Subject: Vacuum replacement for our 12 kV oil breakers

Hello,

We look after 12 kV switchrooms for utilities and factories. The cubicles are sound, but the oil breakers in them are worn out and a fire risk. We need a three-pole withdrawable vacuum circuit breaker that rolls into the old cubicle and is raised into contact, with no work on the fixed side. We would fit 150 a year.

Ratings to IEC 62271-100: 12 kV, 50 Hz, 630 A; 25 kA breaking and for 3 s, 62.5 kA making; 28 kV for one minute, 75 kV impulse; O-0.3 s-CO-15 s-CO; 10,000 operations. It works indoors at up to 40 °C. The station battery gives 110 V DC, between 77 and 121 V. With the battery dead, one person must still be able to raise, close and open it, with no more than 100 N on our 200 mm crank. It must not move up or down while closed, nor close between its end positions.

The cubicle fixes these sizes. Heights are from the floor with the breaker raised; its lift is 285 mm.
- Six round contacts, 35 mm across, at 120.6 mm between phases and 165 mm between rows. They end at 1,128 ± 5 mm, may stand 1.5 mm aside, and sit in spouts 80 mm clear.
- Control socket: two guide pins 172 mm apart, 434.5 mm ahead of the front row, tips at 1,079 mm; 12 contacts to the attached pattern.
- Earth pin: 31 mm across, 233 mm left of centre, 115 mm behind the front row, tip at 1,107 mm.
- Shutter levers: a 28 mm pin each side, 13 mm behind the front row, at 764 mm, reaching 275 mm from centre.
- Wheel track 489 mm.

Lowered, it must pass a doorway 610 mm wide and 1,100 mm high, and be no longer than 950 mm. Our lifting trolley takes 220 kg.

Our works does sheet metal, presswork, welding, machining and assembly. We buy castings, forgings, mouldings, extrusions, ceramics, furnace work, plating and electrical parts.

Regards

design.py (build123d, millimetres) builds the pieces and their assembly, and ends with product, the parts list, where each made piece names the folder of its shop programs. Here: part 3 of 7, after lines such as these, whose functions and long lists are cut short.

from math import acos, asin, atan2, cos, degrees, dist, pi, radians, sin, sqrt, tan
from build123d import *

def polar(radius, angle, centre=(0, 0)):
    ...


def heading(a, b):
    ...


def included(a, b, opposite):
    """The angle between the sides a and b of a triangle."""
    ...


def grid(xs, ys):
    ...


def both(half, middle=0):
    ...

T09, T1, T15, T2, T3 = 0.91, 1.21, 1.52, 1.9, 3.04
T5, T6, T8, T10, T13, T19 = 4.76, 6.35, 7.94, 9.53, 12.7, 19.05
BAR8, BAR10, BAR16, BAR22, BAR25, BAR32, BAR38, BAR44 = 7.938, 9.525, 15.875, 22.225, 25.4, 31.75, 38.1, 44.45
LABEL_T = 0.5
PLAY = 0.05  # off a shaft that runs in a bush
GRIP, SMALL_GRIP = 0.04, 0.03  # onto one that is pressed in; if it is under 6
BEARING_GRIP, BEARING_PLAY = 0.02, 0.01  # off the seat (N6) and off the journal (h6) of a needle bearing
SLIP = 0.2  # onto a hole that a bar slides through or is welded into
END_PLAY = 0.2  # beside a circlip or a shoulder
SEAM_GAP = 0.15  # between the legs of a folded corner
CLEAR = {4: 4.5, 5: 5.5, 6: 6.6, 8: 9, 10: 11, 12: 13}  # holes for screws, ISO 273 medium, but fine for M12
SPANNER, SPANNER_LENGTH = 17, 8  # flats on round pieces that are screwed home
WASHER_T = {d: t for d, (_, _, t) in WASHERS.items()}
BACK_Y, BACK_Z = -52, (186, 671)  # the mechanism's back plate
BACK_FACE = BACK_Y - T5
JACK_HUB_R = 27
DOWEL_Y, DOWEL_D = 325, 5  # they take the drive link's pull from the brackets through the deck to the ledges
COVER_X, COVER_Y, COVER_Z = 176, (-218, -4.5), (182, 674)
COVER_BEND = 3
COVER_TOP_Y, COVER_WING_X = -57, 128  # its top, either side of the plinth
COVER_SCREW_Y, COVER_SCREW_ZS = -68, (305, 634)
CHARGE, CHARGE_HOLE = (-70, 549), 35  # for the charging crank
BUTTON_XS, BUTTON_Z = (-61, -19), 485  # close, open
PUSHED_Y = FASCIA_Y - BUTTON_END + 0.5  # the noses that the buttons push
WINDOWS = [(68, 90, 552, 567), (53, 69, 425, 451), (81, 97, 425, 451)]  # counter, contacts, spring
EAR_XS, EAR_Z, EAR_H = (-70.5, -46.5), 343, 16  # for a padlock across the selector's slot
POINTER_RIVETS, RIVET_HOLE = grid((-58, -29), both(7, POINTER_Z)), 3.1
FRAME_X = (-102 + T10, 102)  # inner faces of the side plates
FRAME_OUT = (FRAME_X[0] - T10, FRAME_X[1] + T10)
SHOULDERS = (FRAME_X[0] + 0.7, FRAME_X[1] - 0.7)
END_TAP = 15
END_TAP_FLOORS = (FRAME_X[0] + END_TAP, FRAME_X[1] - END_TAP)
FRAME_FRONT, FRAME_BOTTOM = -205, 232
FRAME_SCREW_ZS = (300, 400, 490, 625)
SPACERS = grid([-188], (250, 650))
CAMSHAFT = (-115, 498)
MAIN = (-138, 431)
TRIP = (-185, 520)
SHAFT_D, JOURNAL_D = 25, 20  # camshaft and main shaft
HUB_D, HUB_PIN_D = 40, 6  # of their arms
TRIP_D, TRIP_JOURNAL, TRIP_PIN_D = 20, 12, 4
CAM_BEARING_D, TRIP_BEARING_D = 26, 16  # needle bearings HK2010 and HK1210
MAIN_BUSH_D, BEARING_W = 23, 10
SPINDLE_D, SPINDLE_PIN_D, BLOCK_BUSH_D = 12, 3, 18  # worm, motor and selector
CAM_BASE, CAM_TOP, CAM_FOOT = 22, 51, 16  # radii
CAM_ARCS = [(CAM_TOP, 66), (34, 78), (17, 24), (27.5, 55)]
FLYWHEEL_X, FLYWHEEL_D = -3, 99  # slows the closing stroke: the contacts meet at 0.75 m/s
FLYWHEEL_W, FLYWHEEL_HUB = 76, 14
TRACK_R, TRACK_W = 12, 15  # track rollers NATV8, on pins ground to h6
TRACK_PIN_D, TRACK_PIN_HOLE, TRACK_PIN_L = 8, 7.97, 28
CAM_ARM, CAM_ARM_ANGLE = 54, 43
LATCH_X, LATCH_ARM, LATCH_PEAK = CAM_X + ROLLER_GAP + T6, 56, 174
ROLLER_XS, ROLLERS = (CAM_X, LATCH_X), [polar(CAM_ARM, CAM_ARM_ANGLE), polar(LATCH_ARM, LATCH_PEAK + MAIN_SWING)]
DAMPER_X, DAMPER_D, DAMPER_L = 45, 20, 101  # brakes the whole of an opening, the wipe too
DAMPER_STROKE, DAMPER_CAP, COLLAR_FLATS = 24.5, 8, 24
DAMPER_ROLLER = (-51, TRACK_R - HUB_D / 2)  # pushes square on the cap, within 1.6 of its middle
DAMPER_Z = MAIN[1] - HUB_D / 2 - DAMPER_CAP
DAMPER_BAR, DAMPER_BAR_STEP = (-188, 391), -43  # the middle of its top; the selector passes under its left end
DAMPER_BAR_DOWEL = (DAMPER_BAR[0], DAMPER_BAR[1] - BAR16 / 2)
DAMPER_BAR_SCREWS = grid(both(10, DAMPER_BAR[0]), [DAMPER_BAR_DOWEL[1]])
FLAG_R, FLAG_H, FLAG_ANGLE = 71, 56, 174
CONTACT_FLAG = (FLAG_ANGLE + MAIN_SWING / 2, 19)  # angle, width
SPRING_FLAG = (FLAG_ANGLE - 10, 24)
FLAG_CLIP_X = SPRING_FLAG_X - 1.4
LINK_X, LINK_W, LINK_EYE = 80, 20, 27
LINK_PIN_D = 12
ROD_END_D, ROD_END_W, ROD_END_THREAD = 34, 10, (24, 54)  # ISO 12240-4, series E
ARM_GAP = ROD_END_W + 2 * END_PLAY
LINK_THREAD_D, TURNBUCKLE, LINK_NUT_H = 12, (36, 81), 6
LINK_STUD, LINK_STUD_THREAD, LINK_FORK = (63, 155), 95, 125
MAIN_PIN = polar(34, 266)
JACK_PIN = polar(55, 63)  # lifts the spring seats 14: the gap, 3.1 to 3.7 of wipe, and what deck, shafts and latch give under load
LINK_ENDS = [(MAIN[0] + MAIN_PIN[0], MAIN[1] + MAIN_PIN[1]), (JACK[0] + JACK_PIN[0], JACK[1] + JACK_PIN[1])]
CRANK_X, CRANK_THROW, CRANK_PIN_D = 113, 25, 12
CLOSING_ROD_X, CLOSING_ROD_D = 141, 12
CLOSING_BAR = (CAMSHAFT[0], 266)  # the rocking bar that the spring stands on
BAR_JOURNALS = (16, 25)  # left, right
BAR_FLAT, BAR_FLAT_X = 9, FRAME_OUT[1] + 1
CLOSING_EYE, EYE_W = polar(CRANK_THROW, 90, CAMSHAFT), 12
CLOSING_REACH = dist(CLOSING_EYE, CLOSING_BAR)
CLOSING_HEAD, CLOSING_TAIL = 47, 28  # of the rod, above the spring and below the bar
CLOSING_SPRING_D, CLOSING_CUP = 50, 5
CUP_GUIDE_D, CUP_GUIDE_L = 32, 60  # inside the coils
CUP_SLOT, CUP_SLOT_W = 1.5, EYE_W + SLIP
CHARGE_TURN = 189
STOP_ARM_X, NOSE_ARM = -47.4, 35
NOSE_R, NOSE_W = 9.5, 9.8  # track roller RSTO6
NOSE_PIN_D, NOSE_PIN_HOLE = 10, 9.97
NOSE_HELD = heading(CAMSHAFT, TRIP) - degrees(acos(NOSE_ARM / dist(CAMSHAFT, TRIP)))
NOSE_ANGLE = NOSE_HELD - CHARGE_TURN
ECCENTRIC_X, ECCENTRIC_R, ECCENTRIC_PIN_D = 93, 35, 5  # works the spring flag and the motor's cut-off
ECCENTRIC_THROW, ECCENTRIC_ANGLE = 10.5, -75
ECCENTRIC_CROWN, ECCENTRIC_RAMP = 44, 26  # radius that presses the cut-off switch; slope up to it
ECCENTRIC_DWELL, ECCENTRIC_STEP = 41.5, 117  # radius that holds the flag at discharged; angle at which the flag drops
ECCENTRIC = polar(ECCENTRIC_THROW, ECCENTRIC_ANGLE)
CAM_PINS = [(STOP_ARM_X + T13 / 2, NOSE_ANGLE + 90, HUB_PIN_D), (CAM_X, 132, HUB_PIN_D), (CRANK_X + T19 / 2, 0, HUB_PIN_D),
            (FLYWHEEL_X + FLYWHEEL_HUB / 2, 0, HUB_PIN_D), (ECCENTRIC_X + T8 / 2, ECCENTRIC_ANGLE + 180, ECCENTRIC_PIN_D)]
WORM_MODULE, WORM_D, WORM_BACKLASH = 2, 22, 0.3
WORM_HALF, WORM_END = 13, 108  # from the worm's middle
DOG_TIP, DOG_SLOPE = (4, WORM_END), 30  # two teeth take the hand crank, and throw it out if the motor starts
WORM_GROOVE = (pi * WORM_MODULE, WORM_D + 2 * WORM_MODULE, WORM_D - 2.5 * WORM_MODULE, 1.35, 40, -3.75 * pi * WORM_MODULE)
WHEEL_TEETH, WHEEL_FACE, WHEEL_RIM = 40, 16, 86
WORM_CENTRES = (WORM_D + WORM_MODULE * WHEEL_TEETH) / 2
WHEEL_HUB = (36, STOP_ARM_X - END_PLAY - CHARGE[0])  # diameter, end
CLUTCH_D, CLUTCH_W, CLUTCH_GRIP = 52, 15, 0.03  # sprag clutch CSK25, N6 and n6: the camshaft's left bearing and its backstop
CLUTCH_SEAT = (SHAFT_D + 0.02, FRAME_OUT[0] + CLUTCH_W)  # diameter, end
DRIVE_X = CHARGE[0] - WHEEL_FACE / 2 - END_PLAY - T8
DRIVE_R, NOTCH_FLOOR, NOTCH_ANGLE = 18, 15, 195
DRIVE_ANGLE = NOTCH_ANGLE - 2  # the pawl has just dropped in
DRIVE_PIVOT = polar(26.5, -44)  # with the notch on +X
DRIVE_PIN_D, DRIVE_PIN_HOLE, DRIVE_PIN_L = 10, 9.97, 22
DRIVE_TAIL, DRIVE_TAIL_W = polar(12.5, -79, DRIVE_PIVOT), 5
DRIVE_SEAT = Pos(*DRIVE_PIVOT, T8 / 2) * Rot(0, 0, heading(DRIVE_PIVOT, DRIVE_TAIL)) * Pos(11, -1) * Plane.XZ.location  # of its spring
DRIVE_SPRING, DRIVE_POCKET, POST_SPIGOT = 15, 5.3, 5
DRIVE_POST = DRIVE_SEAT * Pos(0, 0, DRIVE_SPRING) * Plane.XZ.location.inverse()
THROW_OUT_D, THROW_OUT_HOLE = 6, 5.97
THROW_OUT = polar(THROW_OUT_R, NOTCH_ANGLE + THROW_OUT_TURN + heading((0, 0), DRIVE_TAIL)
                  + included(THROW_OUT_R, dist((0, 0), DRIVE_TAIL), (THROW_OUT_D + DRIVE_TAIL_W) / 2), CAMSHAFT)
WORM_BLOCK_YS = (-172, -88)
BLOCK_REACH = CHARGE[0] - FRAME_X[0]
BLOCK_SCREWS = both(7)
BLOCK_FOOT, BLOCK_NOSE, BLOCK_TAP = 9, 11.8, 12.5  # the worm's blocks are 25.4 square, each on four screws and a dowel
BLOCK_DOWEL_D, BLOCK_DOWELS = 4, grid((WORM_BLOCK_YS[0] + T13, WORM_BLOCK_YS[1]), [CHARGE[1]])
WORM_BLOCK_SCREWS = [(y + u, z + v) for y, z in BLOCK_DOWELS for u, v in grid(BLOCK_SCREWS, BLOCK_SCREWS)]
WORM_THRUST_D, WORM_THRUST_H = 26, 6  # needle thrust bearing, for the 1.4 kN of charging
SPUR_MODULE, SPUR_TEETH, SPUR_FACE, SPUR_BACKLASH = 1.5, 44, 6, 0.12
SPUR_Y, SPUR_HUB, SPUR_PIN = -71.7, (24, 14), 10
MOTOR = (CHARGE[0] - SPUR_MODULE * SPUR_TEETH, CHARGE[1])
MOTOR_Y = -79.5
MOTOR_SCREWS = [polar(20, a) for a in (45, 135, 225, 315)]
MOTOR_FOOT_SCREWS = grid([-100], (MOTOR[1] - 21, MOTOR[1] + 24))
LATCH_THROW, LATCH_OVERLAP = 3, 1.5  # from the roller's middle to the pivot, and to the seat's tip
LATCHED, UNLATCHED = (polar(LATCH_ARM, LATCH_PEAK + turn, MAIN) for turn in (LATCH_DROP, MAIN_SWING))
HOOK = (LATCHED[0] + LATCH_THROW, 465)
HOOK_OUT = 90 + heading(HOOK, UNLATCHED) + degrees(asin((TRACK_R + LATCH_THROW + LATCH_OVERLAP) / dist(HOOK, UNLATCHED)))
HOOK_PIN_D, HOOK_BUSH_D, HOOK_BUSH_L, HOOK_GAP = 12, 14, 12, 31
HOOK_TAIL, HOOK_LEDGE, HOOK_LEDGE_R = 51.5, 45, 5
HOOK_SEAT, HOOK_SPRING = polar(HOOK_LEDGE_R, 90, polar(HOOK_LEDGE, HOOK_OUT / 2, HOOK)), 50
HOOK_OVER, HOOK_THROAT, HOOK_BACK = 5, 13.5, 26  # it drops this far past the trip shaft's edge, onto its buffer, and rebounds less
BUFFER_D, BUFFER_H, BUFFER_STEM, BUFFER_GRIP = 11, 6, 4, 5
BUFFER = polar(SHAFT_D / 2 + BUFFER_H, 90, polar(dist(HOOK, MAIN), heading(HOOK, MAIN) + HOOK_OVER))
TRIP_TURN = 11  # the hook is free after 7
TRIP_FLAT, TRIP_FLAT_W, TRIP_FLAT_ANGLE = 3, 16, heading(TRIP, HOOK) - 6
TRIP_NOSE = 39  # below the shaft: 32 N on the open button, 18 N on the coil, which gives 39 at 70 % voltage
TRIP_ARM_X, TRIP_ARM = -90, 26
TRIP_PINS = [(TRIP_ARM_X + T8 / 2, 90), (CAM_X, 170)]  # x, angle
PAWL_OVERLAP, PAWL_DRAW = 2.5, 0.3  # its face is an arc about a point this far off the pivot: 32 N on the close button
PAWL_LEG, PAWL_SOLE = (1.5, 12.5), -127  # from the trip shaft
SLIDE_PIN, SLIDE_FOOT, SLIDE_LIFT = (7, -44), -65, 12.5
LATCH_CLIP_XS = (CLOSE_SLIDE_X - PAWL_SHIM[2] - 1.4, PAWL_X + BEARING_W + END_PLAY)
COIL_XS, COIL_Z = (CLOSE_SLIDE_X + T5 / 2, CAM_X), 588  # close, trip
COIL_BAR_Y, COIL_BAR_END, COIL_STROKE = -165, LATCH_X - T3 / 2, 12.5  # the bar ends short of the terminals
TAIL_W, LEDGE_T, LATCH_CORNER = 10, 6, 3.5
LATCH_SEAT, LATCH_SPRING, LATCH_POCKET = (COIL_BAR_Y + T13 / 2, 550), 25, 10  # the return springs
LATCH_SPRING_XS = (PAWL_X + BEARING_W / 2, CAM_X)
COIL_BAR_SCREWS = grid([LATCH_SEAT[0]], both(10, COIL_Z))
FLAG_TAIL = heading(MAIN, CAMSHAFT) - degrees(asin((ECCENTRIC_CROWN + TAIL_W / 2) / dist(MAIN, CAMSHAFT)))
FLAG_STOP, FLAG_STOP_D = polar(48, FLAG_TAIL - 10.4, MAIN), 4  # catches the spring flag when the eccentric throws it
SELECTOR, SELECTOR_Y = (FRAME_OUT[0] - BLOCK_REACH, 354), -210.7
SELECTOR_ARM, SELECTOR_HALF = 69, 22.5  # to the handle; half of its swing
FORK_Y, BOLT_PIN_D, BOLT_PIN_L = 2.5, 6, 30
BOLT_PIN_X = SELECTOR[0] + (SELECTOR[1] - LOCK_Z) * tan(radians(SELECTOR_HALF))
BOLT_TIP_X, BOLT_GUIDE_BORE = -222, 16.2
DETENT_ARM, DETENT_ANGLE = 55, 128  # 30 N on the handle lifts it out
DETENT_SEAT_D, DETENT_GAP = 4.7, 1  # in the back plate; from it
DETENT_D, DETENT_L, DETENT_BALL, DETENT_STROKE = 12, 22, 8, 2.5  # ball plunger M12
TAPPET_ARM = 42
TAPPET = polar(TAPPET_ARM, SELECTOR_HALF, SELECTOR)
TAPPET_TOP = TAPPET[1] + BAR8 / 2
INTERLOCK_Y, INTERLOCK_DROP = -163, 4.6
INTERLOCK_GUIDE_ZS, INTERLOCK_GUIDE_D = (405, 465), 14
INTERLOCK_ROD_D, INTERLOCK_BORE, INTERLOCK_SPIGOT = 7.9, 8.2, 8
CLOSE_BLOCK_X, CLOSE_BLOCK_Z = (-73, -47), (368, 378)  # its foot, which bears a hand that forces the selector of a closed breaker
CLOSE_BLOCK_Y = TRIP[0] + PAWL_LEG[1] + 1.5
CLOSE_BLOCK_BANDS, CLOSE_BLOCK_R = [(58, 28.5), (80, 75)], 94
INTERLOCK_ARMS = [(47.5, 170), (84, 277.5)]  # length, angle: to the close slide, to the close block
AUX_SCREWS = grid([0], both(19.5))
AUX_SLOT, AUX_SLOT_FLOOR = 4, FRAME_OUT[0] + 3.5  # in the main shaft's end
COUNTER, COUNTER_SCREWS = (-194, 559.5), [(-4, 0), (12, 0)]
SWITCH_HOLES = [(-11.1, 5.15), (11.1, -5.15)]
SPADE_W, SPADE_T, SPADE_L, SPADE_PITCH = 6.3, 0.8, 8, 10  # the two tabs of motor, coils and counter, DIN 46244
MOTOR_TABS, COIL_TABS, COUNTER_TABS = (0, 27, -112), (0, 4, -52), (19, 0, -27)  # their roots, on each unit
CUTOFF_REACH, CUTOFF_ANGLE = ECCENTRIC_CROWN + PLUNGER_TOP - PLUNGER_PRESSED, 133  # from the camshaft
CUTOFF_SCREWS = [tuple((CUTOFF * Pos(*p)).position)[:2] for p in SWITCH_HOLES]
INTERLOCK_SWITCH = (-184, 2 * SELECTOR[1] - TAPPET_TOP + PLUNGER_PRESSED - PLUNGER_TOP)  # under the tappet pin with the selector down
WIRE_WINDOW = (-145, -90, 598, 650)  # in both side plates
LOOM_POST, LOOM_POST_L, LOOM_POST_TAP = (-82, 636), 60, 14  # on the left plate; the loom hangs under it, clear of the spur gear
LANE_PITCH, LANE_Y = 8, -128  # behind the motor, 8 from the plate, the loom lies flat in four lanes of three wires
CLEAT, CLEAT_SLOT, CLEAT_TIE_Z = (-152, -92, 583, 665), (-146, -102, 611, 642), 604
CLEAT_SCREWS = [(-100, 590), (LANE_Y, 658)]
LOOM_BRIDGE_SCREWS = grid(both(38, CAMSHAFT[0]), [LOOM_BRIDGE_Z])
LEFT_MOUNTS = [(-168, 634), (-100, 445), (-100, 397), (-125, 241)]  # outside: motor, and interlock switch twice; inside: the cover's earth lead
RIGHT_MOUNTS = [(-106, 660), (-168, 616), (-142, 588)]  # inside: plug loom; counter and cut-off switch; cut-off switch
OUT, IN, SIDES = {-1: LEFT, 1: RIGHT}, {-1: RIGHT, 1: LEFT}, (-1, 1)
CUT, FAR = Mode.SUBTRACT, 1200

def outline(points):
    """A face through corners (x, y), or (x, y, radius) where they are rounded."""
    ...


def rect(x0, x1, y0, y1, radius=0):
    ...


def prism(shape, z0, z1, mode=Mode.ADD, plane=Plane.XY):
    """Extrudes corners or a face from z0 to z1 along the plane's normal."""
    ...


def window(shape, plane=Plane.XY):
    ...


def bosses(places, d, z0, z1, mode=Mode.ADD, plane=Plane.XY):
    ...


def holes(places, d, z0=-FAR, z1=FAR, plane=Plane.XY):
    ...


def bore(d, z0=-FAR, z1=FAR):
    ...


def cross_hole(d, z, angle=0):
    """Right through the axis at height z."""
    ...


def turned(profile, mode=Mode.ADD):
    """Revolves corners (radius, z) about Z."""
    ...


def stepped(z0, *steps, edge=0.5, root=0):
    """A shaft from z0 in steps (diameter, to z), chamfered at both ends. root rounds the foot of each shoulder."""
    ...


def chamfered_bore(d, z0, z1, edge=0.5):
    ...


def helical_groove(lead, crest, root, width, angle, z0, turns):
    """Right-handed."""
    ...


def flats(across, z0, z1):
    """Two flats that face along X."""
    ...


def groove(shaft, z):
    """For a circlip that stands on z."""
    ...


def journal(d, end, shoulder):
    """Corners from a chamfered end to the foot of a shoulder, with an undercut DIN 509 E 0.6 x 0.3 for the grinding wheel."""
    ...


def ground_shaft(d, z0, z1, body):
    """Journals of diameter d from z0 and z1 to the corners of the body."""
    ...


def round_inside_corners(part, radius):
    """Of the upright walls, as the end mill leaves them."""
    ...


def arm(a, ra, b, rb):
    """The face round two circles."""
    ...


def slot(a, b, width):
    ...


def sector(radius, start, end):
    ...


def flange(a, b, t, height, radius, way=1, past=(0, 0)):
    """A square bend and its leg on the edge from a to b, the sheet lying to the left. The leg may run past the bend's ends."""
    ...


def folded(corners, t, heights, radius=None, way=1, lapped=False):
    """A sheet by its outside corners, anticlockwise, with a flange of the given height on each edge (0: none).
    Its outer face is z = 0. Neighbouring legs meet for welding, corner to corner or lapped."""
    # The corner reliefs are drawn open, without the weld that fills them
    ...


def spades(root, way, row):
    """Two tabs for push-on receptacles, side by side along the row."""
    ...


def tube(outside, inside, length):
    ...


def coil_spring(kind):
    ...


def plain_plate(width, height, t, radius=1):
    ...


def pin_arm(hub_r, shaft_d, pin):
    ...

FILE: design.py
def make_jack_arm():
    return pin_arm(JACK_HUB_R, BAR38, JACK_PIN)


def make_drive_link():
    """Pinned at both ends, so that flag, switch and interlock on the main shaft are true to the contacts. Its stud is welded into the fork."""
    length, root, half = dist(*LINK_ENDS), LINK_STUD[1], LINK_EYE / 2
    with BuildPart() as part:
        side = [(LINK_FORK, half), (root + 10, half), (root + 25, LINK_W / 2), (length, LINK_W / 2)]
        prism(side + [(x, -y) for x, y in side[::-1]], 0, T10)
        bosses([(length, 0)], LINK_EYE, 0, T10)
        holes([(length, 0)], LINK_PIN_D)
        window(rect(0, root, *both((T13 + SLIP) / 2)))
    return part.part


def make_link_stud():
    with BuildPart() as part:
        stepped(LINK_STUD[0], (LINK_THREAD_D, LINK_STUD_THREAD), (9.5, LINK_STUD_THREAD + 4), (T13, LINK_STUD[1]), edge=1)
    return part.part


def make_rod_end():  # its ball is drawn fast in the eye
    with BuildPart() as part:
        stepped(0, (LINK_THREAD_D, ROD_END_THREAD[1]), edge=1)
        flats(ROD_END_W - 2, 0, ROD_END_THREAD[0])
        bosses([(0, 0)], ROD_END_D, *both(ROD_END_W / 2 - 1), plane=Plane.YZ)
        bosses([(0, 0)], 15, *both(ROD_END_W / 2), plane=Plane.YZ)
        cross_hole(LINK_PIN_D, 0)
    return part.part


def clevis_pin(d, grip):
    with BuildPart() as part:
        half = grip / 2
        turned([*journal(d - PLAY, half + 3.5, -half), (8.5, -half), (8.5, -half - 2), (8, -half - 2.5), (0, -half - 2.5)])
        groove(d, half + END_PLAY)
    return part.part


def make_link_pin():
    return clevis_pin(LINK_PIN_D, ARM_GAP + 2 * T6)


# ---------------------------------------------------------------- Mechanism frame

def mechanism_plate():
    notch_y, notch_z = BACK_FACE - BAR16 - 1, BACK_Z[1] - BAR16 - 1
    prism([(FRAME_FRONT, FRAME_BOTTOM, 6), (BACK_FACE, FRAME_BOTTOM), (BACK_FACE, notch_z), (notch_y, notch_z), (notch_y, BACK_Z[1]), (FRAME_FRONT, BACK_Z[1], 6)], 0, T10)
    window([(-162, 290, 10), (-118, 290, 10), (-85, 330, 10), (-85, 385, 10), (-162, 385, 10)])
    window(rect(*WIRE_WINDOW, 10))  # the loom passes the left one; the right one lets fingers at the terminals
    holes([MAIN], MAIN_BUSH_D)
    holes([TRIP], TRIP_BEARING_D - BEARING_GRIP)  # needle bearing HK1210
    holes(SPACERS + DAMPER_BAR_SCREWS, CLEAR[6])
    holes([DAMPER_BAR_DOWEL], DOWEL_D)
    holes(grid(FRAME_SCREW_ZS, [T10 / 2]), 6, BACK_FACE - END_TAP, BACK_FACE, Plane.YZ)


def block_screws(y, z):
    return [(y + T13 / 2, z + v) for v in BLOCK_SCREWS]


def make_left_mechanism_plate():
    with BuildPart() as part:
        mechanism_plate()
        window(rect(SPUR_Y - 2, 0, CHARGE[1] - 30, CHARGE[1] + 36, 3))
        holes([CLOSING_BAR], BAR_JOURNALS[0])
        holes([CAMSHAFT], CLUTCH_D - CLUTCH_GRIP)
        holes([THROW_OUT], THROW_OUT_HOLE)
        window(rect(CLEAT_SLOT[0] - 3, LANE_Y, *WIRE_WINDOW[2:], 6))  # the steel stands back from the cleat's slot
        holes([*COIL_BAR_SCREWS, LOOM_POST], CLEAR[6])
        holes(WORM_BLOCK_SCREWS + block_screws(FRAME_FRONT, SELECTOR[1]), CLEAR[5])
        holes(BLOCK_DOWELS, BLOCK_DOWEL_D)
        holes(MOTOR_FOOT_SCREWS + CLEAT_SCREWS + LOOM_BRIDGE_SCREWS + LEFT_MOUNTS, 5)
        holes(grid([INTERLOCK_Y], INTERLOCK_GUIDE_ZS), INTERLOCK_SPIGOT)
        holes([(MAIN[0] - u, MAIN[1] + v) for u, v in AUX_SCREWS], CLEAR[4])
        holes([(INTERLOCK_SWITCH[0] - u, INTERLOCK_SWITCH[1] + v) for u, v in SWITCH_HOLES], 3)
    return part.part

def make_right_mechanism_plate():
    with BuildPart() as part:
        mechanism_plate()
        holes([CLOSING_BAR], BAR_JOURNALS[1])
        holes([CAMSHAFT], CAM_BEARING_D - BEARING_GRIP)  # needle bearing HK2010
        holes([(COUNTER[0] + u, COUNTER[1] + v) for u, v in COUNTER_SCREWS], CLEAR[4])
        holes(CUTOFF_SCREWS, 3)
        holes(RIGHT_MOUNTS, 5)
        holes([FLAG_STOP], FLAG_STOP_D)
    return part.part


def end_taps(places):
    for mouth, floor in zip(FRAME_X, END_TAP_FLOORS):
        holes(places, 6, mouth, floor)


def make_frame_spacer():
    with BuildPart() as part:
        stepped(FRAME_X[0], (BAR16, FRAME_X[1]))
        end_taps([(0, 0)])
    return part.part


def make_coil_bar():
    with BuildPart() as part:
        screws = [(0, z - COIL_Z) for _, z in COIL_BAR_SCREWS]
        prism(rect(*both(T13 / 2), *both(BAR38 / 2)), FRAME_X[0], COIL_BAR_END)
        holes(screws, 6, FRAME_X[0], END_TAP_FLOORS[0])
        holes(screws, 6, COIL_BAR_END - 12, COIL_BAR_END)
        holes(grid([0], COIL_XS), 16, plane=Plane.YZ)
        holes(grid([0], LATCH_SPRING_XS), LATCH_POCKET, COIL_Z - LATCH_SEAT[1] - LATCH_SPRING, FAR, Plane.XZ)  # spring pockets
    return part.part


def make_damper_bar():
    """Carries the damper and the trip hook."""
    with BuildPart() as part:
        prism(rect(*both(BAR32 / 2), -BAR32, 0), *FRAME_X)
        prism(rect(*both(BAR32), -BAR32, -BAR16), FRAME_X[0], DAMPER_BAR_STEP, CUT)
        end_taps([(y - DAMPER_BAR[0], -BAR16 / 2) for y, _ in DAMPER_BAR_SCREWS])
        for s, end in zip(SIDES, FRAME_X):
            holes([(0, -BAR16 / 2)], DOWEL_D, end, end - s * 12)
        holes([(0, DAMPER_X)], DAMPER_D, plane=Plane.XZ)
    return part.part


def make_latch_cheek():
    with BuildPart() as part:
        prism(rect(*both(11), DAMPER_BAR[1] - HOOK[1], 0), 0, T8)
        bosses([(0, 0)], 22, 0, T8)
        bore(HOOK_PIN_D)
    return part.part


# ---------------------------------------------------------------- Charging drive

def gear_face(module, teeth, backlash):
    """Involute teeth of 20 degrees with round roots, one centred on +X."""
    pitch = module * teeth / 2
    base, root, foot, tip = pitch * cos(radians(20)), pitch - 1.25 * module, pitch - module, pitch + module
    unrolled = lambda r: tan(acos(min(base / r, 1))) - acos(min(base / r, 1))
    half = lambda r: degrees((pi * module / 2 - backlash) / (2 * pitch) + unrolled(pitch) - unrolled(r))
    edges = []
    for k in range(teeth):
        at, step = 360 * k / teeth, 360 / teeth
        up, down = ([polar(r, at + s * half(r)) for r in (foot, pitch, tip)] for s in SIDES)
        edges += [Edge.make_three_point_arc(*up), Edge.make_line(up[2], down[2]), Edge.make_three_point_arc(*down[::-1]),
                  Edge.make_three_point_arc(down[0], polar(root, at + step / 2), polar(foot, at + step - half(foot)))]
    return Face(Wire(edges))


def make_worm_shaft():
    """One start; the worm's middle is the origin and +Z points to the fascia."""
    rear, front = CAMSHAFT[0] - WORM_BLOCK_YS[1] + WORM_THRUST_H, CAMSHAFT[0] - WORM_BLOCK_YS[0] - T13 - 3.3
    with BuildPart() as part:
        ground_shaft(SPINDLE_D - PLAY, CAMSHAFT[0] - SPUR_Y - SPUR_HUB[1], WORM_END,
                     [(8, rear), (8, -WORM_HALF - 3, 1), *grid([WORM_GROOVE[1] / 2], both(WORM_HALF)), (8, WORM_HALF + 3, 1), (8, front)])
        helical_groove(*WORM_GROOVE, 7)
        foot = polar(2 * SPINDLE_D, 180 + DOG_SLOPE, DOG_TIP)
        for turn in (0, 180):
            prism([foot, DOG_TIP, (foot[0], WORM_END)], 0, SPINDLE_D, CUT, Plane.YZ.rotated((0, 0, turn)))
        cross_hole(SPINDLE_PIN_D, CAMSHAFT[0] - SPUR_Y - SPUR_PIN, 90)
    return part.part


def wheel_blank():
    """The throat wraps round the worm."""
    with BuildPart() as part:
        bosses([(0, 0)], WHEEL_RIM, *both(WHEEL_FACE / 2))
        Torus(WORM_CENTRES, WORM_D / 2 - WORM_MODULE, mode=CUT)
        stepped(0, WHEEL_HUB)
        chamfered_bore(SHAFT_D, -WHEEL_FACE / 2, WHEEL_HUB[1])
    return part.part


def tooth_space(z):
    """What the worm's thread sweeps out of the wheel at z from its middle, where the thread's section rolls on it like a rack. The space lies on +X."""
    worm, wheel, rise, slant = WORM_D / 2, WORM_CENTRES - WORM_D / 2, WORM_MODULE / 2, tan(radians(WORM_GROOVE[4] / 2))
    crest, root = sqrt((worm + 1.2 * WORM_MODULE) ** 2 - z * z), WORM_CENTRES - WHEEL_RIM / 2 + abs(z) / WHEEL_FACE

    def flank(h, side):
        r = sqrt(h * h + z * z)
        along = side * (pi * WORM_MODULE / 4 + WORM_BACKLASH / 2 + (worm - r) * slant) + rise * atan2(z, h)
        touch = (h - worm) / (side * slant * h / r + rise * z / r ** 2)
        radius = WORM_CENTRES - h if h == crest else dist((h, touch), (WORM_CENTRES, 0))
        return *polar(radius, degrees(atan2(touch, WORM_CENTRES - h) + (along - touch) / wheel)), z

    near, far = ([flank(h, side) for h in (crest, (crest + root) / 2, root)] for side in SIDES)
    return Face(Wire([Edge.make_three_point_arc(*near), Edge.make_line(near[2], far[2]), Edge.make_three_point_arc(*far[::-1]), Edge.make_line(far[0], near[0])]))


def make_worm_wheel():
    """Its throated teeth bear on the worm along lines: 300 MPa at the peak of a charge."""
    notch = Plane.XY.rotated((0, 0, DRIVE_ANGLE))
    with BuildPart() as part:
        add(wheel_blank())
        space = loft([tooth_space(k * (WHEEL_FACE + 0.5) / 6) for k in range(-3, 4)], mode=Mode.PRIVATE)
        with PolarLocations(0, WHEEL_TEETH, 180 / WHEEL_TEETH):
            add(space, mode=CUT)
        holes([DRIVE_PIVOT], DRIVE_PIN_HOLE, plane=notch)
        holes([tuple(DRIVE_POST.position)[:2]], POST_SPIGOT, plane=notch)
    return part.part


def make_drive_pawl():
    """Its pivot is the origin. The load draws it into the notch."""
    shaft, under = Plane((-DRIVE_PIVOT[0], -DRIVE_PIVOT[1], 0)), NOTCH_FLOOR + PLAY
    with BuildPart() as part:
        bosses([(0, 0)], 16, 0, T8)
        prism([(under, 0), (under + 5, 0), polar(7, 0, DRIVE_PIVOT), (under + 1, DRIVE_PIVOT[1])], 0, T8, plane=shaft)
        prism(slot(DRIVE_PIVOT, DRIVE_TAIL, DRIVE_TAIL_W), 0, T8, plane=shaft)
        round_inside_corners(part, 2.2)
        bore(DRIVE_PIN_D + PLAY)
        holes([(0, 0)], DRIVE_POCKET, 0, FAR, Plane(shaft.location * DRIVE_SEAT))
    return part.part


def make_drive_pawl_spring():
    return coil_spring("drive pawl")


def make_drive_spring_post():
    with BuildPart() as part:
        stepped(-T8 / 2, (BAR8, T8 / 2 + END_PLAY), (POST_SPIGOT + SMALL_GRIP, 14))
        holes([(0, 0)], DRIVE_POCKET, -FAR, 0, Plane.XZ)
    return part.part


def make_spur_gear():
    with BuildPart() as part:
        prism(gear_face(SPUR_MODULE, SPUR_TEETH, SPUR_BACKLASH), 0, SPUR_FACE)
        stepped(0, SPUR_HUB)
        chamfered_bore(SPINDLE_D, 0, SPUR_HUB[1])
        cross_hole(SPINDLE_PIN_D, SPUR_PIN, 90)
    return part.part


def make_bearing_block():
    """Its foot reaches toward the worm, so that the thrust can't rock it."""
    with BuildPart() as part:
        prism(rect(-BLOCK_REACH, BLOCK_NOSE, *both(BAR25 / 2)), 0, T13)
        prism(rect(-BLOCK_REACH, BLOCK_FOOT - BLOCK_REACH, *both(BAR25 / 2)), 0, BAR25)
        bore(BLOCK_BUSH_D)
        holes([(u, BAR25 / 2 + v) for u, v in grid(BLOCK_SCREWS, BLOCK_SCREWS)], 5, -BLOCK_REACH, BLOCK_TAP - BLOCK_REACH, Plane.YZ)
        holes([(0, BAR25 / 2)], BLOCK_DOWEL_D, -BLOCK_REACH, BLOCK_FOOT - 1.5 - BLOCK_REACH, Plane.YZ)
    return part.part


def make_selector_block():
    with BuildPart() as part:
        prism([(-BLOCK_REACH, -13), (BLOCK_NOSE, -13, 8), (BLOCK_NOSE, 13, 8), (-BLOCK_REACH, 13)], 0, T13)
        bore(BLOCK_BUSH_D)
        holes(grid(BLOCK_SCREWS, [T13 / 2]), 5, -BLOCK_REACH, BLOCK_TAP - BLOCK_REACH, Plane.YZ)
    return part.part


def make_motor_bracket():
    with BuildPart() as part:
        folded(rect(-28, FRAME_OUT[0] - MOTOR[0], *both(32)), T3, [0, 34, 0, 0])
        bore(26)
        holes(MOTOR_SCREWS, CLEAR[5])
        window(rect(24, 40, *both(14), 2))  # clears the bearing block's screws
        holes([(z - MOTOR[1], MOTOR_Y + T3 - y) for y, z in MOTOR_FOOT_SCREWS], CLEAR[5], plane=Plane.YZ)
    return part.part


def make_motor_case():
    with BuildPart() as part:
        stepped(-125, (50, -45), (52, 0), (25, 2))
        bore(SPINDLE_D + 2 * PLAY, -12)
        holes(MOTOR_SCREWS, 5, -10, 0)
        prism(rect(*both(SPADE_PITCH), 0, MOTOR_TABS[1]), *both(6, MOTOR_TABS[2]))  # the brush holder's terminal block
        spades(MOTOR_TABS, (0, 1, 0), (1, 0, 0))
    return part.part


def make_motor_shaft():
    with BuildPart() as part:
        stepped(-12, (SPINDLE_D, 22))
        cross_hole(SPINDLE_PIN_D, SPUR_Y + SPUR_PIN - MOTOR_Y, 90)
    return part.part


def make_camshaft():
    """The notch faces +X."""
    with BuildPart() as part:
        (seat, collar), r = CLUTCH_SEAT, (SHAFT_D - PLAY) / 2
        turned([*journal(seat, FRAME_OUT[0], collar), *grid([DRIVE_R], (collar, DRIVE_X + T8)), *journal(2 * r, SHOULDERS[1], DRIVE_X + T8)[:0:-1],
                *journal(JOURNAL_D - BEARING_PLAY, CRANK_X + T19, SHOULDERS[1])[::-1]])
        window(rect(NOTCH_FLOOR, FAR, -FAR, 0))
        for x, angle, d in CAM_PINS:
            cross_hole(d, x, angle - NOTCH_ANGLE)
    return part.part


def make_stop_arm():
    """Its roller lands on the closing pawl, just past the spring's dead centre."""
    with BuildPart() as part:
        bosses([(0, 0)], HUB_D, 0, T13)
        prism(slot((0, 0), polar(NOSE_ARM, NOSE_ANGLE), 2 * NOSE_R - 1), 0, T13)
        bore(SHAFT_D)
        holes([polar(NOSE_ARM, NOSE_ANGLE)], NOSE_PIN_HOLE)
        cross_hole(HUB_PIN_D, T13 / 2, CAM_PINS[0][1])
    return part.part


def make_nose_pin():
    with BuildPart() as part:
        head = -NOSE_W - 2 * END_PLAY
        turned([*journal(NOSE_PIN_D, T13 - 0.5, head), (7.5, head), (7.5, head - 1.5), (0, head - 1.5)])
    return part.part


def make_closing_cam():
    """It lifts early, while it is still slow, and ever less steeply as it gathers speed."""
    rest = heading(CAMSHAFT, polar(CAM_ARM, CAM_ARM_ANGLE, MAIN))
    with BuildPart() as part:
        with BuildSketch() as profile:
            with BuildLine():
                end, way = Line((0, 0), polar(CAM_TOP, rest)) @ 1, polar(1, rest + 90)
                for radius, angle in CAM_ARCS:
                    arc = JernArc(end, way, radius, angle)
                    end, way = arc @ 1, arc % 1
                Line(end, (0, 0))
            make_face()
            Circle(CAM_BASE)
            fillet(profile.vertices().sort_by_distance(end)[0], CAM_FOOT)
            add(slot(polar(CAM_BASE + TRACK_R + 1, rest), polar(60, rest + 5), 2 * TRACK_R + 2), mode=CUT)  # the roller's way down
            fillet(profile.vertices().sort_by_distance((*polar(CAM_TOP, rest + 18), 0))[0], 1.5)
        extrude(amount=T13, dir=(0, 0, 1))
        bore(SHAFT_D)
        cross_hole(HUB_PIN_D, T13 / 2, CAM_PINS[1][1])
    return part.part


def make_flywheel():
    with BuildPart() as part:
        length = FLYWHEEL_W + FLYWHEEL_HUB
        stepped(0, (FLYWHEEL_D, FLYWHEEL_W), edge=1)
        stepped(0, (HUB_D, length))
        chamfered_bore(SHAFT_D, 0, length)
        cross_hole(HUB_PIN_D, length - FLYWHEEL_HUB / 2)
    return part.part


def make_eccentric():
    """Between the spring's dead centre and the closing pawl its step lets the flag drop and its ramp presses the cut-off switch home."""
    ramp = Plane.XY.rotated((0, 0, CUTOFF_ANGLE - CHARGE_TURN + ECCENTRIC_RAMP))
    with BuildPart() as part:
        bosses([ECCENTRIC], 2 * ECCENTRIC_R, 0, T8)
        bosses([(0, 0)], 2 * ECCENTRIC_CROWN, 0, T8, Mode.INTERSECT)
        window(rect(ECCENTRIC_CROWN * cos(radians(ECCENTRIC_RAMP)), FAR, *both(FAR)), ramp)
        prism(sector(ECCENTRIC_DWELL, ECCENTRIC_STEP, 360 + ECCENTRIC_ANGLE), 0, T8)
        bore(SHAFT_D)
        holes([polar(27, ECCENTRIC_ANGLE)], 18)  # the pin is driven out into this
        holes([(0, T8 / 2)], ECCENTRIC_PIN_D, -27, FAR, Plane.YZ.rotated((0, 0, CAM_PINS[4][1])))
    return part.part


def make_spring_crank():
    with BuildPart() as part:
        prism(arm((0, 0), HUB_D / 2, (0, CRANK_THROW), 13), 0, T19)
        bore(JOURNAL_D)
        holes([(0, CRANK_THROW)], CRANK_PIN_D)
        cross_hole(HUB_PIN_D, T19 / 2)
    return part.part


def make_crank_pin():
    with BuildPart() as part:
        crank, eye = CRANK_X + T19 - CLOSING_ROD_X, EYE_W / 2 + END_PLAY
        turned([*journal(CRANK_PIN_D + GRIP, crank - T19 + 0.5, crank), (8.5, crank), (8.5, -eye), *journal(CRANK_PIN_D - BEARING_PLAY, 10, -eye)[::-1]])
        groove(CRANK_PIN_D, eye)
    return part.part


def make_closing_rod():
    """The eye is the origin."""
    with BuildPart() as part:
        stepped(-CLOSING_REACH - CLOSING_TAIL, (CLOSING_ROD_D, -CLOSING_HEAD - CUP_SLOT), (BAR25, 14), edge=1)
        flats(EYE_W, -CLOSING_HEAD - CUP_SLOT, 14)
        cross_hole(TRIP_BEARING_D - BEARING_GRIP, 0)  # needle bearing HK1210
    return part.part


def make_closing_spring_cup():
    with BuildPart() as part:
        stepped(0, (CLOSING_SPRING_D, CLOSING_CUP), (CUP_GUIDE_D, CLOSING_CUP + CUP_GUIDE_L), edge=1)
        bore(CLOSING_ROD_D + SLIP)
        prism(rect(*both(CUP_SLOT_W / 2), *both(30)), 0, CUP_SLOT, CUT)  # takes the rod's flats
    return part.part


def make_closing_spring():
    return coil_spring("closing")


def make_closing_spring_bar():
    """Rocks in the side plates as the rod swings."""
    with BuildPart() as part:
        end, (left, right) = CLOSING_ROD_X + 20, BAR_JOURNALS
        stepped(FRAME_OUT[0] - 4, (left - PLAY, SHOULDERS[0]), (right - PLAY, end))
        turned([(11.5, SHOULDERS[0]), (13, SHOULDERS[0]), (13, SHOULDERS[0] + 1.5)], CUT)  # leads it into the right plate
        groove(left, FRAME_OUT[0] - 1.2)
        flats(2 * BAR_FLAT, BAR_FLAT_X, end)
        cross_hole(CLOSING_ROD_D + SLIP, CLOSING_ROD_X)
    return part.part


# ---------------------------------------------------------------- Main shaft and latches

def make_main_shaft():
    with BuildPart() as part:
        stepped(FRAME_OUT[0] + 0.5, (JOURNAL_D - PLAY, SHOULDERS[0]), (SHAFT_D, SHOULDERS[1]), (JOURNAL_D - PLAY, FRAME_OUT[1]))
        prism(rect(*both(AUX_SLOT / 2), -20, 20), FRAME_OUT[0], AUX_SLOT_FLOOR, CUT)  # drives the auxiliary switch
        groove(SHAFT_D, FLAG_CLIP_X)
    return part.part


def roller_lever(ends):
    with BuildPart() as part:
        for end in ends:
            prism(arm((0, 0), HUB_D / 2, end, 10), 0, T6)
        bore(SHAFT_D + SLIP)
        holes(ends, TRACK_PIN_HOLE)
    return part.part


def make_cam_lever():
    return roller_lever(ROLLERS[:1])


def make_roller_lever():
    return roller_lever(ROLLERS)


def make_latch_lever():
    return roller_lever(ROLLERS[1:])


def make_interlock_lever():
    """With the contacts closed, one arm lifts the close slide out of the button's way and the other keeps the selector down."""
    with BuildPart() as part:
        bosses([(0, 0)], 36, 0, T6)
        for end in INTERLOCK_ARMS:
            prism(arm((0, 0), 9, polar(*end), TAIL_W / 2), 0, T6)
        bore(SHAFT_D + SLIP)
    return part.part


def make_roller_pin():
    return pin(TRACK_PIN_D, TRACK_PIN_L)


def make_link_arm():
    return pin_arm(HUB_D / 2, SHAFT_D, MAIN_PIN)


def make_damper_arm():
    """Two carry the roller. Their level undersides land on the stop collar."""
    with BuildPart() as part:
        prism(arm((0, 0), HUB_D / 2, DAMPER_ROLLER, TRACK_R), 0, T6)
        bore(SHAFT_D + SLIP)
        holes([DAMPER_ROLLER], TRACK_PIN_HOLE)
    return part.part


def flag(angle, width):
    """An arm on the main shaft whose bent end shows in a window."""
    root = polar(FLAG_R - 2 * T3, angle)
    a, b = (polar(9, angle + s * 90, root) for s in SIDES)
    bosses([(0, 0)], 36, -T3, 0)
    prism([polar(9, angle - 90), a, b, polar(9, angle + 90)], -T3, 0)
    flange(a, b, T3, width, T3, -1, [FLAG_H / 2 - 9] * 2)


def make_contact_flag():
    with BuildPart() as part:
        flag(*CONTACT_FLAG)
        holes([DAMPER_ROLLER], CLEAR[TRACK_PIN_D])  # the damper roller's pin is pressed in through this
        bore(SHAFT_D + SLIP)
    return part.part


def make_spring_flag():
    """Its tail lies under the eccentric."""
    with BuildPart() as part:
        flag(*SPRING_FLAG)
        prism([(0, -TAIL_W / 2), (52, -TAIL_W / 2), (55.5, TAIL_W / 2, 0.5), (0, TAIL_W / 2)], -T3, 0, plane=Plane.XY.rotated((0, 0, FLAG_TAIL)))
        bore(SHAFT_D + SLIP)
    return part.part


def make_flag_label():
    return plain_plate(FLAG_H - 2, CONTACT_FLAG[1], LABEL_T)


def make_trip_shaft():
    """The flat faces +X."""
    with BuildPart() as part:
        ground_shaft(TRIP_JOURNAL - BEARING_PLAY, *FRAME_OUT, grid([(TRIP_D - BEARING_PLAY) / 2], SHOULDERS))
        prism(rect(TRIP_FLAT, TRIP_D, *both(TRIP_D)), *both(TRIP_FLAT_W / 2, LATCH_X), CUT)
        for x in LATCH_CLIP_XS:
            groove(TRIP_D, x)
        for x, angle in TRIP_PINS:
            cross_hole(TRIP_PIN_D, x, angle - TRIP_FLAT_ANGLE)
    return part.part


def spring_ledge(t):
    """The seat of a return spring."""
    u, v = LATCH_SEAT[0] - TRIP[0], LATCH_SEAT[1] - TRIP[1]
    prism([(0, 0), (8, 0), (22, v - LEDGE_T), (u + 5, v - LEDGE_T), (u + 5, v), (16, v)], 0, t)
    holes([(u, t / 2)], TRIP_PIN_D, -v, LEDGE_T - v, Plane.XZ)


def coil_tail():
    return slot((0, 0), (0, COIL_Z + 6 - TRIP[1]), TAIL_W)


def make_trip_lever():
    """The open button pushes its nose, the coil its tail."""
    tripped, heel = Plane.XY.rotated((0, 0, TRIP_TURN)), (-1.5, -TRIP_NOSE)
    with BuildPart() as part:
        bosses([(0, 0)], 30, 0, T8)
        spring_ledge(T8)
        for limb in (coil_tail(), slot((3, 0), heel, 8), slot(heel, (PUSHED_Y + 4 - TRIP[0], -TRIP_NOSE), 8)):
            prism(limb, 0, T8, plane=tripped)
        bore(TRIP_D)
        cross_hole(TRIP_PIN_D, T8 / 2, TRIP_PINS[1][1])
    return part.part


def make_trip_arm():
    """Rests on the interlock rod."""
    with BuildPart() as part:
        bosses([(0, 0)], 30, 0, T8)
        prism(rect(0, TRIP_ARM, -5, 5, 1), 0, T8)
        bore(TRIP_D)
        cross_hole(TRIP_PIN_D, T8 / 2, TRIP_PINS[0][1])
    return part.part


def make_trip_hook():
    """As it stands under the latch roller. While it is out, the land on its tail keeps the trip shaft's flat open.
    The seat is an arc about a point beside the pivot, so that the roller throws it alike however far it has dropped in."""
    shaft, r = (TRIP[0] - HOOK[0], TRIP[1] - HOOK[1]), TRIP_D / 2
    catch = polar(HOOK_TAIL, heading(HOOK, TRIP) - included(dist(HOOK, TRIP), HOOK_TAIL, r))
    tip, seat, (u, v) = -LATCH_THROW - LATCH_OVERLAP, LATCHED[1] - TRACK_R - HOOK[1], BUFFER
    ledge = polar(HOOK_LEDGE, -HOOK_OUT / 2)
    throat = (Pos(-LATCH_THROW, 0) * Face(Wire.make_circle(-seat)) & outline(rect(-20, HOOK_THROAT, 2 * seat, -14))).faces()[0]
    with BuildPart() as part:
        face = [polar(k, heading(shaft, catch) + 90, catch) for k in (8, -5)]
        prism([(7, 0), (21, 39), (29, 34), polar(60, 52), *face, (-7, 0)], 0, T13)
        bosses([(0, 0)], 2 * HOOK_TAIL, 0, T13, Mode.INTERSECT)
        bosses([(0, 0)], 28, 0, T13)
        prism([(0, -14), (tip, seat + 5), (tip, seat - 17), (10, seat - 17, 8), (HOOK_BACK, seat - 4, 8), (HOOK_BACK, -6), (8, 14)], 0, T13)
        window(throat.fillet_2d(6.5, [throat.vertices().sort_by_distance((HOOK_THROAT, seat, 0))[0]]))
        prism(slot((0, -4), ledge, 2 * HOOK_LEDGE_R), 0, T13)
        prism(rect(HOOK_BACK - 2, u + BUFFER_D / 2 + 1, v, v + BUFFER_GRIP, 1), 0, T13)
        round_inside_corners(part, LATCH_CORNER)
        bore(HOOK_BUSH_D)
        holes([(0, T13 / 2)], TRIP_PIN_D, *both(8), Plane(Pos(*ledge) * Rot(0, 0, -HOOK_OUT / 2) * Plane.XZ.location))
        holes([(u, T13 / 2)], BUFFER_STEM, 0, -v, Plane.XZ)
    return part.part


def make_hook_buffer():
    with BuildPart() as part:
        r = BUFFER_STEM / 2
        turned([(0, -BUFFER_GRIP - 2), (r - 0.5, -BUFFER_GRIP - 2), (r + 0.5, -BUFFER_GRIP - 0.2), (r, -BUFFER_GRIP - 0.2), (r, 0),
                (BUFFER_D / 2, 0), (BUFFER_D / 2, BUFFER_H, 1), (0, BUFFER_H)])
    return part.part


def make_hook_pin():
    return clevis_pin(HOOK_PIN_D, HOOK_GAP + 2 * T8)


def make_hook_spacer():
    return tube(BAR16, HOOK_PIN_D + SLIP, (HOOK_GAP - T13) / 2 - END_PLAY)


def make_hook_spring():
    return coil_spring("hook")


def make_hook_spring_guide():
    """Hangs from the coil bar's end. Its tongue keeps the spring straight."""
    with BuildPart() as part:
        y, shoulder, top = HOOK_SEAT[0], HOOK_SEAT[1] + HOOK_SPRING, COIL_Z + BAR38 / 2
        prism([(COIL_BAR_Y, top, 2), (COIL_BAR_Y, top - BAR38), (y - 7, shoulder), (y + 7, shoulder), (y + 7, top, 8)], 0, T3)
        prism(slot((y, shoulder), (y, shoulder - 34), 7.6), 0, T3)
        holes(COIL_BAR_SCREWS, CLEAR[6])
    return part.part


def make_closing_pawl():
    """With the selector up, the close block stands behind its leg."""
    nose = polar(NOSE_ARM, NOSE_HELD, CAMSHAFT)
    face, finger = dist(TRIP, nose) - NOSE_R - PLAY, Plane.XY.rotated((0, 0, heading(TRIP, nose)))
    with BuildPart() as part:
        prism(rect(0, FAR, -PAWL_OVERLAP, 8), 0, BEARING_W, plane=finger)
        bosses([(0, -PAWL_DRAW)], 2 * face, 0, BEARING_W, Mode.INTERSECT, finger)
        bosses([(0, 0)], 36, 0, BEARING_W)
        spring_ledge(BEARING_W)
        prism(rect(*PAWL_LEG, PAWL_SOLE, 0, 2), 0, BEARING_W)
        round_inside_corners(part, LATCH_CORNER)
        bore(CAM_BEARING_D - BEARING_GRIP)  # needle bearing HK2010
        holes([SLIDE_PIN], TRIP_PIN_D)
    return part.part


def make_close_slide():
    """Takes the push of close button or coil to the pawl. Closing lifts its nose over the button, so that a held button can't close again."""
    nose, side, (u, v) = BUTTON_Z + 3.5 - TRIP[1], 13.3, SLIDE_PIN
    lifted = lambda y, z, width: slot((y, z), (y, z - SLIDE_LIFT), width)
    with BuildPart() as part:
        prism([(0, 0), (0, SLIDE_FOOT + 7), (-15, SLIDE_FOOT + 7), (-15, SLIDE_FOOT - 1), (side, SLIDE_FOOT - 1), (side, 0)], 0, T5)
        bosses([(0, -4)], -2 * (SLIDE_FOOT + 4), 0, T5, Mode.INTERSECT)
        for limb in (lifted(0, 0, 2 * side), coil_tail(), slot((PUSHED_Y + 4 - TRIP[0], nose), (u, nose), 6)):
            prism(limb, 0, T5)
        window(lifted(0, -SLIP / 2, TRIP_D + SLIP))
        window(lifted(u, v + 0.5, TRIP_PIN_D + 0.3))
    return part.part


def make_latch_spring():
    return coil_spring("latch")


def make_coil_case():
    """The nose's shoulder is the origin."""
    with BuildPart() as part:
        stepped(COIL_TABS[2], (32, 0), (16, 12))
        spades(COIL_TABS, (0, 0, -1), (1, 0, 0))
        bore(14.2, -48, -18 + COIL_STROKE)
        bore(6.2, -20)
    return part.part

def make_coil_plunger():
    with BuildPart() as part:
        tip = COIL_BAR_Y + T13 - TRIP[0] - TAIL_W / 2
        turned([(0, -48), (7, -48), (7, -18), (3, -18), (3, tip, 2.5), (0, tip)])
    return part.part


def make_damper_body():
    with BuildPart() as part:
        stepped(-DAMPER_L, (DAMPER_D, 0))
        bore(6.4, -DAMPER_STROKE - 22)
    return part.part


def make_stop_collar():
    """Locks the damper and ends the opening stroke."""
    with BuildPart() as part:
        stepped(0, (BAR25, SPANNER_LENGTH), (COLLAR_FLATS - SLIP, DAMPER_Z + DAMPER_CAP - DAMPER_BAR[1]), edge=0.3)
        bore(DAMPER_D)
        flats(COLLAR_FLATS, 0, SPANNER_LENGTH)
    return part.part


def make_damper_rod():
    with BuildPart() as part:
        stepped(-DAMPER_STROKE - 20, (6.3, DAMPER_CAP - 7), (12, DAMPER_CAP))
    return part.part


# ---------------------------------------------------------------- Selector and interlock

def make_selector_plate():
    """Shuts the slot behind the handle in every position."""
    with BuildPart() as part:
        prism(sector(SELECTOR_ARM + 11, -SELECTOR_HALF - 9, 3 * SELECTOR_HALF + 9), 0, T3)
        bosses([(0, 0)], 28, 0, T3)
        bore(SPINDLE_D + 2 * PLAY)
        holes([polar(r, SELECTOR_HALF) for r in (TAPPET_ARM, SELECTOR_ARM)], 8.1)
    return part.part


def make_selector_handle():
    with BuildPart() as part:
        turned([(0, -T3), (4, -T3), (4, 0), (5.5, 0), (5.5, 49, 2), (0, 49)])
    return part.part


def make_selector_shaft():
    with BuildPart() as part:
        stepped(-T3, (SPINDLE_D - PLAY, FORK_Y + T6 - SELECTOR_Y))
        groove(SPINDLE_D, FRAME_FRONT + T13 + WASHER_T[SPINDLE_D] - SELECTOR_Y)
        cross_hole(SPINDLE_PIN_D, FORK_Y + T6 / 2 - SELECTOR_Y, -SELECTOR_HALF)
        cross_hole(SPINDLE_PIN_D, BACK_FACE - DETENT_GAP - T13 / 2 - SELECTOR_Y, 90 - DETENT_ANGLE)
    return part.part


def make_tappet_pin():
    with BuildPart() as part:
        stepped(-T3, (BAR8, INTERLOCK_Y + 6 - SELECTOR_Y))
    return part.part


def make_close_block():
    with BuildPart() as part:
        folded(rect(*CLOSE_BLOCK_X, *CLOSE_BLOCK_Z), T3, [CLOSE_BLOCK_Y + T3 - SELECTOR_Y, 0, 0, 0])
        with BuildSketch():
            for inner, end in CLOSE_BLOCK_BANDS:
                add(Pos(*SELECTOR) * (sector(CLOSE_BLOCK_R, 0, end) - sector(inner, 0, end)))
            add(outline(rect(FRAME_X[0] + 1.2, 0, CLOSE_BLOCK_Z[1] - 1, FAR)), mode=Mode.INTERSECT)
        extrude(amount=T3, dir=(0, 0, 1))
    return part.part


def make_interlock_rod():
    with BuildPart() as part:
        r = INTERLOCK_ROD_D / 2
        top, collar = (z - TAPPET_TOP for z in (TRIP[1] - 5, INTERLOCK_GUIDE_ZS[1] + INTERLOCK_GUIDE_D / 2 + INTERLOCK_DROP))
        turned([(0, 0), (r, 0), (r, collar), (6, collar), (6, collar + 5), (r, collar + 5), (r, top, 3), (0, top)])
    return part.part


def make_interlock_guide():
    with BuildPart() as part:
        stepped(-9, (INTERLOCK_SPIGOT + GRIP, 0), (INTERLOCK_GUIDE_D, 13.5))
        cross_hole(INTERLOCK_BORE, TAPPET[0] - FRAME_X[0], 90)
    return part.part


def make_bolt_fork():
    with BuildPart() as part:
        bosses([(0, 0)], 22, 0, T6)
        prism(slot((0, 0), (0, -25), 16), 0, T6)
        window(slot((0, -21), (0, -25), BOLT_PIN_D + SLIP))
        bore(SPINDLE_D)
        cross_hole(SPINDLE_PIN_D, T6 / 2)
    return part.part


def make_detent_arm():
    with BuildPart() as part:
        prism(arm((0, 0), 11, (DETENT_ARM, 0), 12), 0, T13)
        bore(SPINDLE_D)
        holes([(DETENT_ARM, 0)], DETENT_D)
        cross_hole(SPINDLE_PIN_D, T13 / 2, 90)
    return part.part


def make_detent_body():
    r = DETENT_BALL / 2
    lip = 0.12 * r
    with BuildPart() as part:
        stepped(-DETENT_L, (DETENT_D, 0), edge=0.08 * DETENT_D)
        bore(2 * (sqrt(r * r - (r - DETENT_STROKE - lip) ** 2) + 0.02), -lip)  # rolled in, keeps the ball
        bore(DETENT_BALL + 2 * PLAY, -lip - 0.6 * DETENT_L, -lip)
        prism(rect(*both(DETENT_D), *both(1)), -DETENT_L, 2.5 - DETENT_L, CUT)
    return part.part


def make_detent_ball():
    with BuildPart() as part:
        with Locations((0, 0, DETENT_STROKE - DETENT_BALL / 2)):
            Sphere(DETENT_BALL / 2)
    return part.part


def make_locking_bolt():
    with BuildPart() as part:
        stepped(BOLT_TIP_X - BOLT_PIN_X, (BAR16, 10), edge=2)
        cross_hole(BOLT_PIN_D, 0)
    return part.part


# ---------------------------------------------------------------- Cover and controls

def panel_openings():
    holes([CHARGE], CHARGE_HOLE)
    holes(grid(BUTTON_XS, [BUTTON_Z]), 22.5)  # 22 mm hole
    for opening in WINDOWS:
        window(rect(*opening, 1))
    gate = sector(SELECTOR_ARM + 6.5, *both(SELECTOR_HALF - 0.8)) - sector(SELECTOR_ARM - 6.5, -90, 90)
    window(Pos(*SELECTOR) * gate)
    holes([polar(SELECTOR_ARM, a, SELECTOR) for a in both(SELECTOR_HALF - 0.8)], 13)
    for x in EAR_XS:
        window(rect(x - 0.1, x + T3 + 0.1, *both(EAR_H / 2 + 0.1, EAR_Z)))


def make_cover():
    with BuildPart() as part:
        depth, wing, top, outer = COVER_Y[1] - COVER_Y[0], COVER_TOP_Y - COVER_Y[0], COVER_Z[1], COVER_BEND + T2
        folded(rect(*both(COVER_X), *COVER_Z), T2, [0, depth, 0, depth], COVER_BEND, way=-1)
        for s in SIDES:
            x, inner, edge = s * COVER_X, s * (COVER_X - T2), s * COVER_WING_X
            prism(rect(x - s * outer, x, top - outer, top), -wing - 1, 0, CUT)
            prism([(x, top - 2 * outer), (x, top, outer), (edge, top), (edge, top - T2), (inner, top - T2, COVER_BEND), (inner, top - 2 * outer)], -wing, -outer)
            prism(rect(edge, x - s * outer, top - T2, top), -outer, -T2 - SEAM_GAP)
        panel_openings()
        holes(grid(COVER_SCREW_ZS, [COVER_Y[0] - COVER_SCREW_Y]), CLEAR[6], plane=Plane.YZ)
        holes([(z, COVER_Y[0] - y) for y, z in POINTER_RIVETS], RIVET_HOLE, -FAR, 0, Plane.YZ)
    return part.part


def make_cover_floor():
    with BuildPart() as part:
        x, depth = COVER_X - T2, COVER_TOP_Y - COVER_Y[0] - T2
        prism([(-x, 0, COVER_BEND), (x, 0, COVER_BEND), (x, depth), (-x, depth)], 0, T2)
    return part.part
